**Hand-over after the customer visit: straight vacuum nipple, DN40 CF**

The customer builds surface-analysis instruments. They need a straight nipple: a rigid pipe piece with a CF flange at each end, to stand a valve or probe off an ultra-high vacuum chamber. They will take 2,000 a year, in lots of a few hundred. It is a mid-priced catalogue fitting, so cost matters, but a leaker costs them a day.

**Fixed by their equipment**
- Length 126 mm face to face, ±0.5 mm. The bolt holes of the two ports are in line, within 1 degree.
- Both ends to ISO 3669, DN40: 69.9 mm across, 12.7 mm thick, six 6.8 mm holes on 58.7 mm. Copper gasket 48.2 x 37 x 2 mm in a 48.3 mm recess (+0.2/0). Knife edge on 41.9 mm, 0.65 mm below the face, outer flank 20 degrees; floor 1.2 mm below the face. Two leak-check grooves, 1.5 to 4 mm wide and at least 1.3 mm deep.
- They fit M6 x 35 bolts from behind and use a socket 16 mm across.

**What it must do**
- Pass at least 25 l/s of air in molecular flow, and let a 30 mm probe through.
- Lie level, bolted at one end, with a 10 kg valve on the other. The valve's centre of gravity is 50 mm beyond the face. Vacuum inside, normal air outside; no overpressure.
- Stand bakeout at 450 °C and cooling to -196 °C.
- Leak no more than 1e-10 mbar l/s of helium. Nothing inside may trap gas, and helium sprayed outside must reach every place that could leak.
- Weigh no more than 0.75 kg without bolts and gaskets.

**Our side:** the usual vacuum-hardware shop, with machining, sheet work, welding, brazing, cleaning and leak testing, plus forges, foundries, platers and metal stockists on call.

# The design

**What the valve, the air and the oven ask**

1. **Loads.** A 10 kg valve weighs about 100 N. The joint nearest the chamber lies 4.5 mm behind its face, so the lever is 126 - 4.5 + 50 = 171.5 mm and the moment is 17 N m. Air on a closed end adds π/4 x 41.9² x 0.101 = 140 N, pushing inward.

2. **Material: stainless steel 304L throughout.** The knife edges must stay harder than the copper gasket, also after a 450 °C bake, which rules out aluminium. 304L stays tough at -196 °C, and its low carbon suits a weld that is baked afterwards. 316L would pay for corrosion resistance that nobody asks for. The surfaces stay bare, because plating or paint could give off gas.

**One pipe, two fixed ends**

3. **Two flanges welded to a tube.** Turning the nipple from solid would avoid the welds. It needs a 70 mm bar 126 mm long, which is π/4 x 7² x 12.6 x 7.9 g = 3.8 kg for a 0.65 kg fitting, and most of it becomes chips. Stock tube gives the long bore ready made.

4. **Both flanges fixed.** A rotatable flange would forgive holes out of line, but it needs a loose ring and a separate sealing hub. The customer's ports are in line, so a welding jig can set the angle once.

5. **Tube 38.1 x 1.6 mm, bore 34.9 mm.** With sizes in centimetres, the tube passes 12.1 x 3.49³ / 12.6 = 41 l/s and its opening 11.6 x 9.57 = 111 l/s. In series that is 30 l/s. The formula reads about a tenth high for so short a tube, which leaves about 27 l/s.
   - A 35 x 1.5 mm tube has a 32 mm bore and gives 23.5 l/s even by the uncorrected formula: too little.
   - A 3 mm wall inside 38.1 mm gives 23.7 l/s by the same formula: also too little.
   - A 3 mm wall outside the same bore takes the nipple to about 0.79 kg: too heavy.
   - The 1.6 mm wall is ample for vacuum: 0.1 x 38.1 / (2 x 1.6) = 1.2 MPa, against a yield of about 90 MPa when hot (10). Elastic buckling would take about 2 x 150,000 x (1.6/38.1)³ = 22 MPa of outside pressure, and the air gives 0.1 MPa.

6. **Room for the bolts.** From hole centre to tube is 58.7/2 - 38.1/2 = 10.3 mm, so a 16 mm socket clears by 2.3 mm. The flange backs stand 100.6 mm apart, enough to enter a 35 mm bolt from behind.

**A weld that hides no gas**

7. **Weld from the vacuum side.** An outside fillet weld is easier to reach, but the gap between tube and flange would then open into the vacuum and release gas for weeks. Welding inside leaves that gap open to the air, where helium can enter it and reach the seam.

8. **A thin lip to melt.** Each flange has a 39 mm mouth that ends 3 mm below the face on a lip 1.5 mm thick with a 36 mm bore. The tube seats behind it. The lip leaves (36 - 34.9)/2 = 0.55 mm of the tube's end bare, so the torch sees an open corner and melts the lip into the tube without filler. The lip is little thinner than the tube's 1.6 mm wall, so the two should melt together, which weld trials must show (10).

9. **Socket and shoulder.** The socket is 38.4 mm across and 8.2 mm deep. Its 0.3 mm of play accepts tube up to 0.2 mm oversize. The shoulder lies 4.5 mm behind the face, where the standard asks for at least 4.3 mm. The socket's root has a 0.5 mm radius, and a 0.5 mm chamfer on the tube clears it. A sharp tube corner would ride on the radius and hold the joint open by about 0.14 mm.

10. **Strength at the lip.** The moment puts 17,150 / (π x 18²) = 17 N/mm on the seam. If the weld holds only at the lip's inner edge, the lever to the lip's root is 1 mm. The lip is 1.6 mm thick there, so it bends at 6 x 17 x 1 / 1.6² = about 40 MPa. I estimate the yield at 450 °C at about 90 MPa, so the stress stays under half of it. A 1 mm lip, 1.1 mm thick at its root, would bend at about 85 MPa: too little margin to hang a 10 kg valve on. The thicker lip takes more heat, so weld trials must show that it melts into the tube without filler and that the knife edge survives. The tube itself sees only 17,150 / 1,607 mm³ = 11 MPa.

**The face that bites the copper**

11. **Seal.** The knife edge follows the standard. With the faces closed, the tips stand 1.3 mm apart in a 2 mm gasket, so each sinks 0.35 mm. The flanks push the copper out against the recess wall, which traps it. I set the wall at 48.35 mm, inside its tolerance.

12. **Recess root.** A 0.75 mm radius suits a stock ball cutter. At 1 mm depth, where the gasket's corner ends up, the recess still measures 48.27 mm and clears the 48.2 mm gasket.

13. **Leak-check grooves.** Two opposite grooves, midway between bolt holes, run from the rim through the recess wall. They are 3 mm wide and 1.4 mm deep, where the customer asks for at least 1.3 mm. A 0.7 mm groove would leave some wall behind the gasket's edge, but it would miss that depth by 0.6 mm, and helium might reach a leak more slowly. At 1.4 mm the groove passes the gasket's edge, which ends 1 mm deep, and leaves no wall behind it. The seal must therefore be tested with the copper unbacked at those two places.

14. **Edges.** The rim has 0.6 mm chamfers and a fine groove at mid-thickness. Bolt holes are chamfered on both sides.

**Making 4,000 flanges and 2,000 tubes a year**

- **Flange:** turned on both sides from a slug sawn from bar. Back, socket and shoulder are cut in one chucking, so they run true to each other. Forging dies would hardly pay, since every working face is machined anyway.
- **Holes, grooves and sealing flank:** milled in one set-up, face up. Our lathe has no tool that enters the recess, so an R1.5 ball finishes the flank in an unbroken spiral of 0.16 mm pitch. The ridges are 0.16² / (8 x 1.5) = 0.002 mm high and run round the seal, not across it. This takes an estimated 5 minutes a flange; a face-grooving tool for the lathe would save most of that.
- **Tube:** sawn from drawn stock, faced square to 126 - 2 x 4.5 = 117 mm, chamfered outside and polished outside. The inner corners stay square for the weld.
- **Bought in:** bar and tube, and caps for shipping. The installer supplies gaskets, bolts, nuts and washers.

**Assembly**

1. Wash, rinse and dry the pieces. Inspect the knife edges and shield them.
2. Lay one flange face down in the jig.
3. Push the tube into its socket, down to the shoulder.
4. Put on the second flange and line up the bolt holes with the jig.
5. Tack both ends, check the length, then TIG weld each seam all round from inside, under argon.
6. Remove heat tint, clean for vacuum, test with helium, then cap and bag.

**Check against the brief**

No flange is released for production before the weld trials (10) and the test of the seal at the grooves (13) are passed.

| Target | Verdict |
|---|---|
| 126 ±0.5 mm face to face | 126 mm as designed; weld shrinkage to be tested |
| Holes in line within 1 degree | In line as designed; to be tested after welding |
| ISO 3669 ends | Met in outline, holes, recess, knife edge, floor and leak-check grooves, which are 1.4 mm deep against 1.3 mm |
| M6 x 35 bolts, 16 mm socket | Met: 100.6 mm between backs, 2.3 mm beside the tube |
| 25 l/s | Met: about 27 l/s |
| 30 mm probe | Met by the 34.9 mm bore; weld bead to be gauged |
| 10 kg valve under vacuum | Met by the sum: up to about 40 MPa at the lip, under half the estimated yield at 450 °C; the weld is to be tested |
| 450 °C and -196 °C | Material suits; seal to be tested after cycling |
| 1e-10 mbar l/s | To be tested on every nipple |
| No trapped gas | Met: the socket gap opens to the air |
| Helium reaches every possible leak | Met: at the welds by the socket gaps, at the gasket by grooves 1.4 mm deep, which pass its edge at 1 mm |
| 0.75 kg | Met: two flanges of 0.24 kg and a tube of 0.17 kg make 0.65 kg |
| 2,000 a year | Processes chosen for it; capacity to be tested |
| Middle price | Not costed |

**Weak spots, of which I accept the first two only once their tests are passed**
- The weld lip is almost as thick as the tube's wall, so it takes more heat to melt.
- The copper has no wall behind it at the two leak-check grooves.
- The milling time on the sealing flank.
- A weld without filler bridges no gap, so the tube's ends must be square.
- The seam lies only about 4 mm from the knife edge, so the edge needs inspection after welding.
- Tight bolts may dish the flange by an estimated few hundredths of a millimetre. The standard fixes its thickness.

design.py (build123d, millimetres) builds the pieces and their assembly, and ends with product, the parts list, where each made piece names the folder of its shop programs. Its other words: bodies: what moves as one, the first standing still; joins: how the copies of a body hold; order: each copy with the way it comes from, and how far; stands: false if it is held, hung or bolted down; mounted: what a wall, door or bench holds; part_of: the larger machine; yearly: how many are made in a year; spec: the ratings, loads, sizes and flows of such a product; fills: oil, gas, sand, potting or vacuum in a vessel, not drawn.

FILE: design.py
"""DN40 CF straight nipple: a tube with a fixed knife-edge flange welded to each end."""
from math import radians, tan

from build123d import *


LENGTH = 126  # face to face
MATERIAL = "stainless steel 304L"
BAKE_C = 450

# Stock tube, 1.5 inch
TUBE_D = 38.1
TUBE_WALL = 1.6
TUBE_CHAMFER = 0.5  # clears the root of the socket

# Mating face: DN40 CF to ISO 3669, for a copper gasket 48.2 x 2 and six M6 bolts
FLANGE_D = 69.9
FLANGE_T = 12.7
BOLT_CIRCLE = 58.7
BOLT_COUNT = 6
BOLT_HOLE_D = 6.8
RECESS_D = 48.35  # 48.3 +0.2/0
RECESS_ROOT_R = 0.75  # clears the gasket's corner when the faces meet
KNIFE_D = 41.9
KNIFE_DEPTH = 0.65
OUTER_FLANK = 20  # degrees to the face; spiral-milled for want of a face groover
INNER_FLANK = 30  # degrees to the axis
FLOOR_DEPTH = 1.2
LEAK_R = 1.5
LEAK_DEPTH = 1.4  # 1.3 at least; passes the gasket's edge
LEAK_COUNT = 2
LEAK_ANGLE = 180 / BOLT_COUNT  # midway between two holes
LEAK_START = RECESS_D / 2 - 0.5  # through the recess wall, clear of the sealing flank

# Weld joint: the tube seats behind a thin, even lip, which the torch melts down into the tube's end
MOUTH_D = 39
LIP_D = 36  # bares the tube's inner edge, so that the seam faces the torch
LIP_T = 1.5  # carries the valve at half the yield; drawn as turned, before it becomes the rippled bead
SHOULDER_DEPTH = 4.5  # face to the tube's end, 4.3 at least (ISO 3669)
SOCKET_D = TUBE_D + 0.3  # takes tube up to 0.2 oversize; open to the air as far as the weld

# Edges
RIM_CHAMFER = 0.6
EDGE_BREAK = 0.2
ROOT_R = 0.5
RIM_GROOVE_AT = FLANGE_T / 2
RIM_GROOVE_DEPTH = 0.3
RIM_GROOVE_R = 0.5

BORE_D = TUBE_D - 2 * TUBE_WALL
TUBE_L = LENGTH - 2 * SHOULDER_DEPTH
RECESS_DEPTH = KNIFE_DEPTH + (RECESS_D - KNIFE_D) / 2 * tan(radians(OUTER_FLANK))
FLOOR_D = KNIFE_D - 2 * (FLOOR_DEPTH - KNIFE_DEPTH) * tan(radians(INNER_FLANK))
MOUTH_DEPTH = SHOULDER_DEPTH - LIP_T


def make_flange():
    """Fixed flange; its mating face lies on z = 0 and looks up."""
    recess_root = (RECESS_D / 2, -RECESS_DEPTH)
    floor_root = (FLOOR_D / 2, -FLOOR_DEPTH)
    lip_root = (MOUTH_D / 2, -MOUTH_DEPTH)
    socket_root = (SOCKET_D / 2, -SHOULDER_DEPTH)
    recess_edge = (RECESS_D / 2, 0)
    mouth_edge = (MOUTH_D / 2, -FLOOR_DEPTH)
    socket_edge = (SOCKET_D / 2, -FLANGE_T)
    with BuildPart() as flange:
        # Turned body: rim, gasket recess, knife edge, weld lip and tube socket
        with BuildSketch(Plane.XZ) as section:
            Polygon(
                (FLANGE_D / 2, -FLANGE_T),
                (FLANGE_D / 2, 0),
                recess_edge,
                recess_root,
                (KNIFE_D / 2, -KNIFE_DEPTH),
                floor_root,
                mouth_edge,
                lip_root,
                (LIP_D / 2, -MOUTH_DEPTH),
                (LIP_D / 2, -SHOULDER_DEPTH),
                socket_root,
                socket_edge,
                align=None,
            )
            fillet(section.vertices().sort_by_distance(recess_root)[0], RECESS_ROOT_R)
            for root in (floor_root, lip_root, socket_root):
                fillet(section.vertices().sort_by_distance(root)[0], ROOT_R)
            for edge in (recess_edge, mouth_edge, socket_edge):
                chamfer(section.vertices().sort_by_distance(edge)[0], EDGE_BREAK)
            chamfer(section.vertices().group_by(Axis.X)[-1], RIM_CHAMFER)
        revolve(axis=Axis.Z)

        # Fine groove round the rim
        with BuildSketch(Plane.XZ):
            with Locations((FLANGE_D / 2 - RIM_GROOVE_DEPTH + RIM_GROOVE_R, -RIM_GROOVE_AT)):
                Circle(RIM_GROOVE_R)
        revolve(axis=Axis.Z, mode=Mode.SUBTRACT)

        # Bolt holes, chamfered on both sides
        for side in (Plane.XY, Plane.XY.reverse().offset(FLANGE_T)):
            with Locations(side), PolarLocations(BOLT_CIRCLE / 2, BOLT_COUNT):
                CounterSinkHole(BOLT_HOLE_D / 2, BOLT_HOLE_D / 2 + EDGE_BREAK, counter_sink_angle=90)

        # Dished leak-check grooves lead helium from the rim to the gasket
        for i in range(LEAK_COUNT):
            across = Plane.YZ.rotated((0, 0, LEAK_ANGLE + i * 360 / LEAK_COUNT))
            with BuildSketch(across.offset(LEAK_START)):
                with Locations((0, LEAK_R - LEAK_DEPTH)):
                    Circle(LEAK_R)
            extrude(amount=FLANGE_D / 2, mode=Mode.SUBTRACT)
    return flange.part


def make_tube():
    """Tube with square ends; it stands on z = 0."""
    with BuildPart() as tube:
        with BuildSketch():
            Circle(TUBE_D / 2)
        extrude(amount=TUBE_L)
        chamfer(tube.edges().filter_by(GeomType.CIRCLE), TUBE_CHAMFER)
        Hole(BORE_D / 2)
    return tube.part


if __name__ == "__main__":
    flange, tube = make_flange(), make_tube()
    # The bolt holes are in line; the lower sealing face is like the upper one
    assembly = Compound(children=[
        Location((0, 0, 0), (180, 0, 0)) * flange,  # Flange-1
        Location((0, 0, SHOULDER_DEPTH)) * tube,  # Tube-1
        Location((0, 0, LENGTH)) * flange,  # Flange-2
    ])

COPIES = ["Flange-1", "Tube-1", "Flange-2"]
product = {
    "name": "DN40 CF straight nipple",
    "yearly": 2000,
    "pieces": {
        "Flange": {"folder": "flange", "material": MATERIAL, "finish": "stainless steel"},
        "Tube": {"folder": "tube", "material": MATERIAL, "finish": "polished stainless steel"},
    },
    "bodies": {"nipple": COPIES},
    # TIG without filler, all round inside the bore, in a jig that lines up the holes; then helium tested
    "joins": [["Tube-1", "Flange-1", "weld"], ["Tube-1", "Flange-2", "weld"]],
    "order": [
        {"put": ["Flange-1"]},
        {"put": ["Tube-1"], "from": [0, 0, 1], "travel": FLANGE_T},
        {"put": ["Flange-2"], "from": [0, 0, 1], "travel": FLANGE_T},
    ],
    # In use it is bolted to a port; the gaskets and bolts are the installer's
    "part_of": "ultra-high vacuum system",
    "stands": False,
    "mounted": ["Flange-1"],
    "fills": [{"in": "Tube-1", "of": "vacuum", "litres": 0.12}],
    "spec": {
        "size": [FLANGE_D, FLANGE_D, LENGTH],
        "grams": 650,
        "mates": [
            ["Flange-1", "CF40 flange", [0, 0, 0], [0, 0, -1]],
            ["Flange-2", "CF40 flange", [0, 0, LENGTH], [0, 0, 1]],
        ],
        "vacuum": COPIES,
        "wetted": COPIES,
        "mbar": 1e-12,
        "bar": 1,  # the air presses from outside; not rated for overpressure
        # Bolted on copper, which stays softer than the knife edges; over 300 C for bake-out only
        "bake_c": BAKE_C,
        "range_c": [-196, BAKE_C],
        # What flows is residual or process gas at up to 1 bar absolute
        "flows": [{"of": "vacuum", "bar": 1, "in": [0, 0, MOUTH_DEPTH],
                   "out": [0, 0, LENGTH - MOUTH_DEPTH], "bore": BORE_D}],
        # Air pressure on a blanked end, and a valve of 10 kg on it when the tube lies level
        "loads": [
            {"on": "Flange-2", "newtons": 140, "way": [0, 0, -1]},
            {"on": "Flange-2", "newtons": 100, "way": [1, 0, 0]},
        ],
    },
}
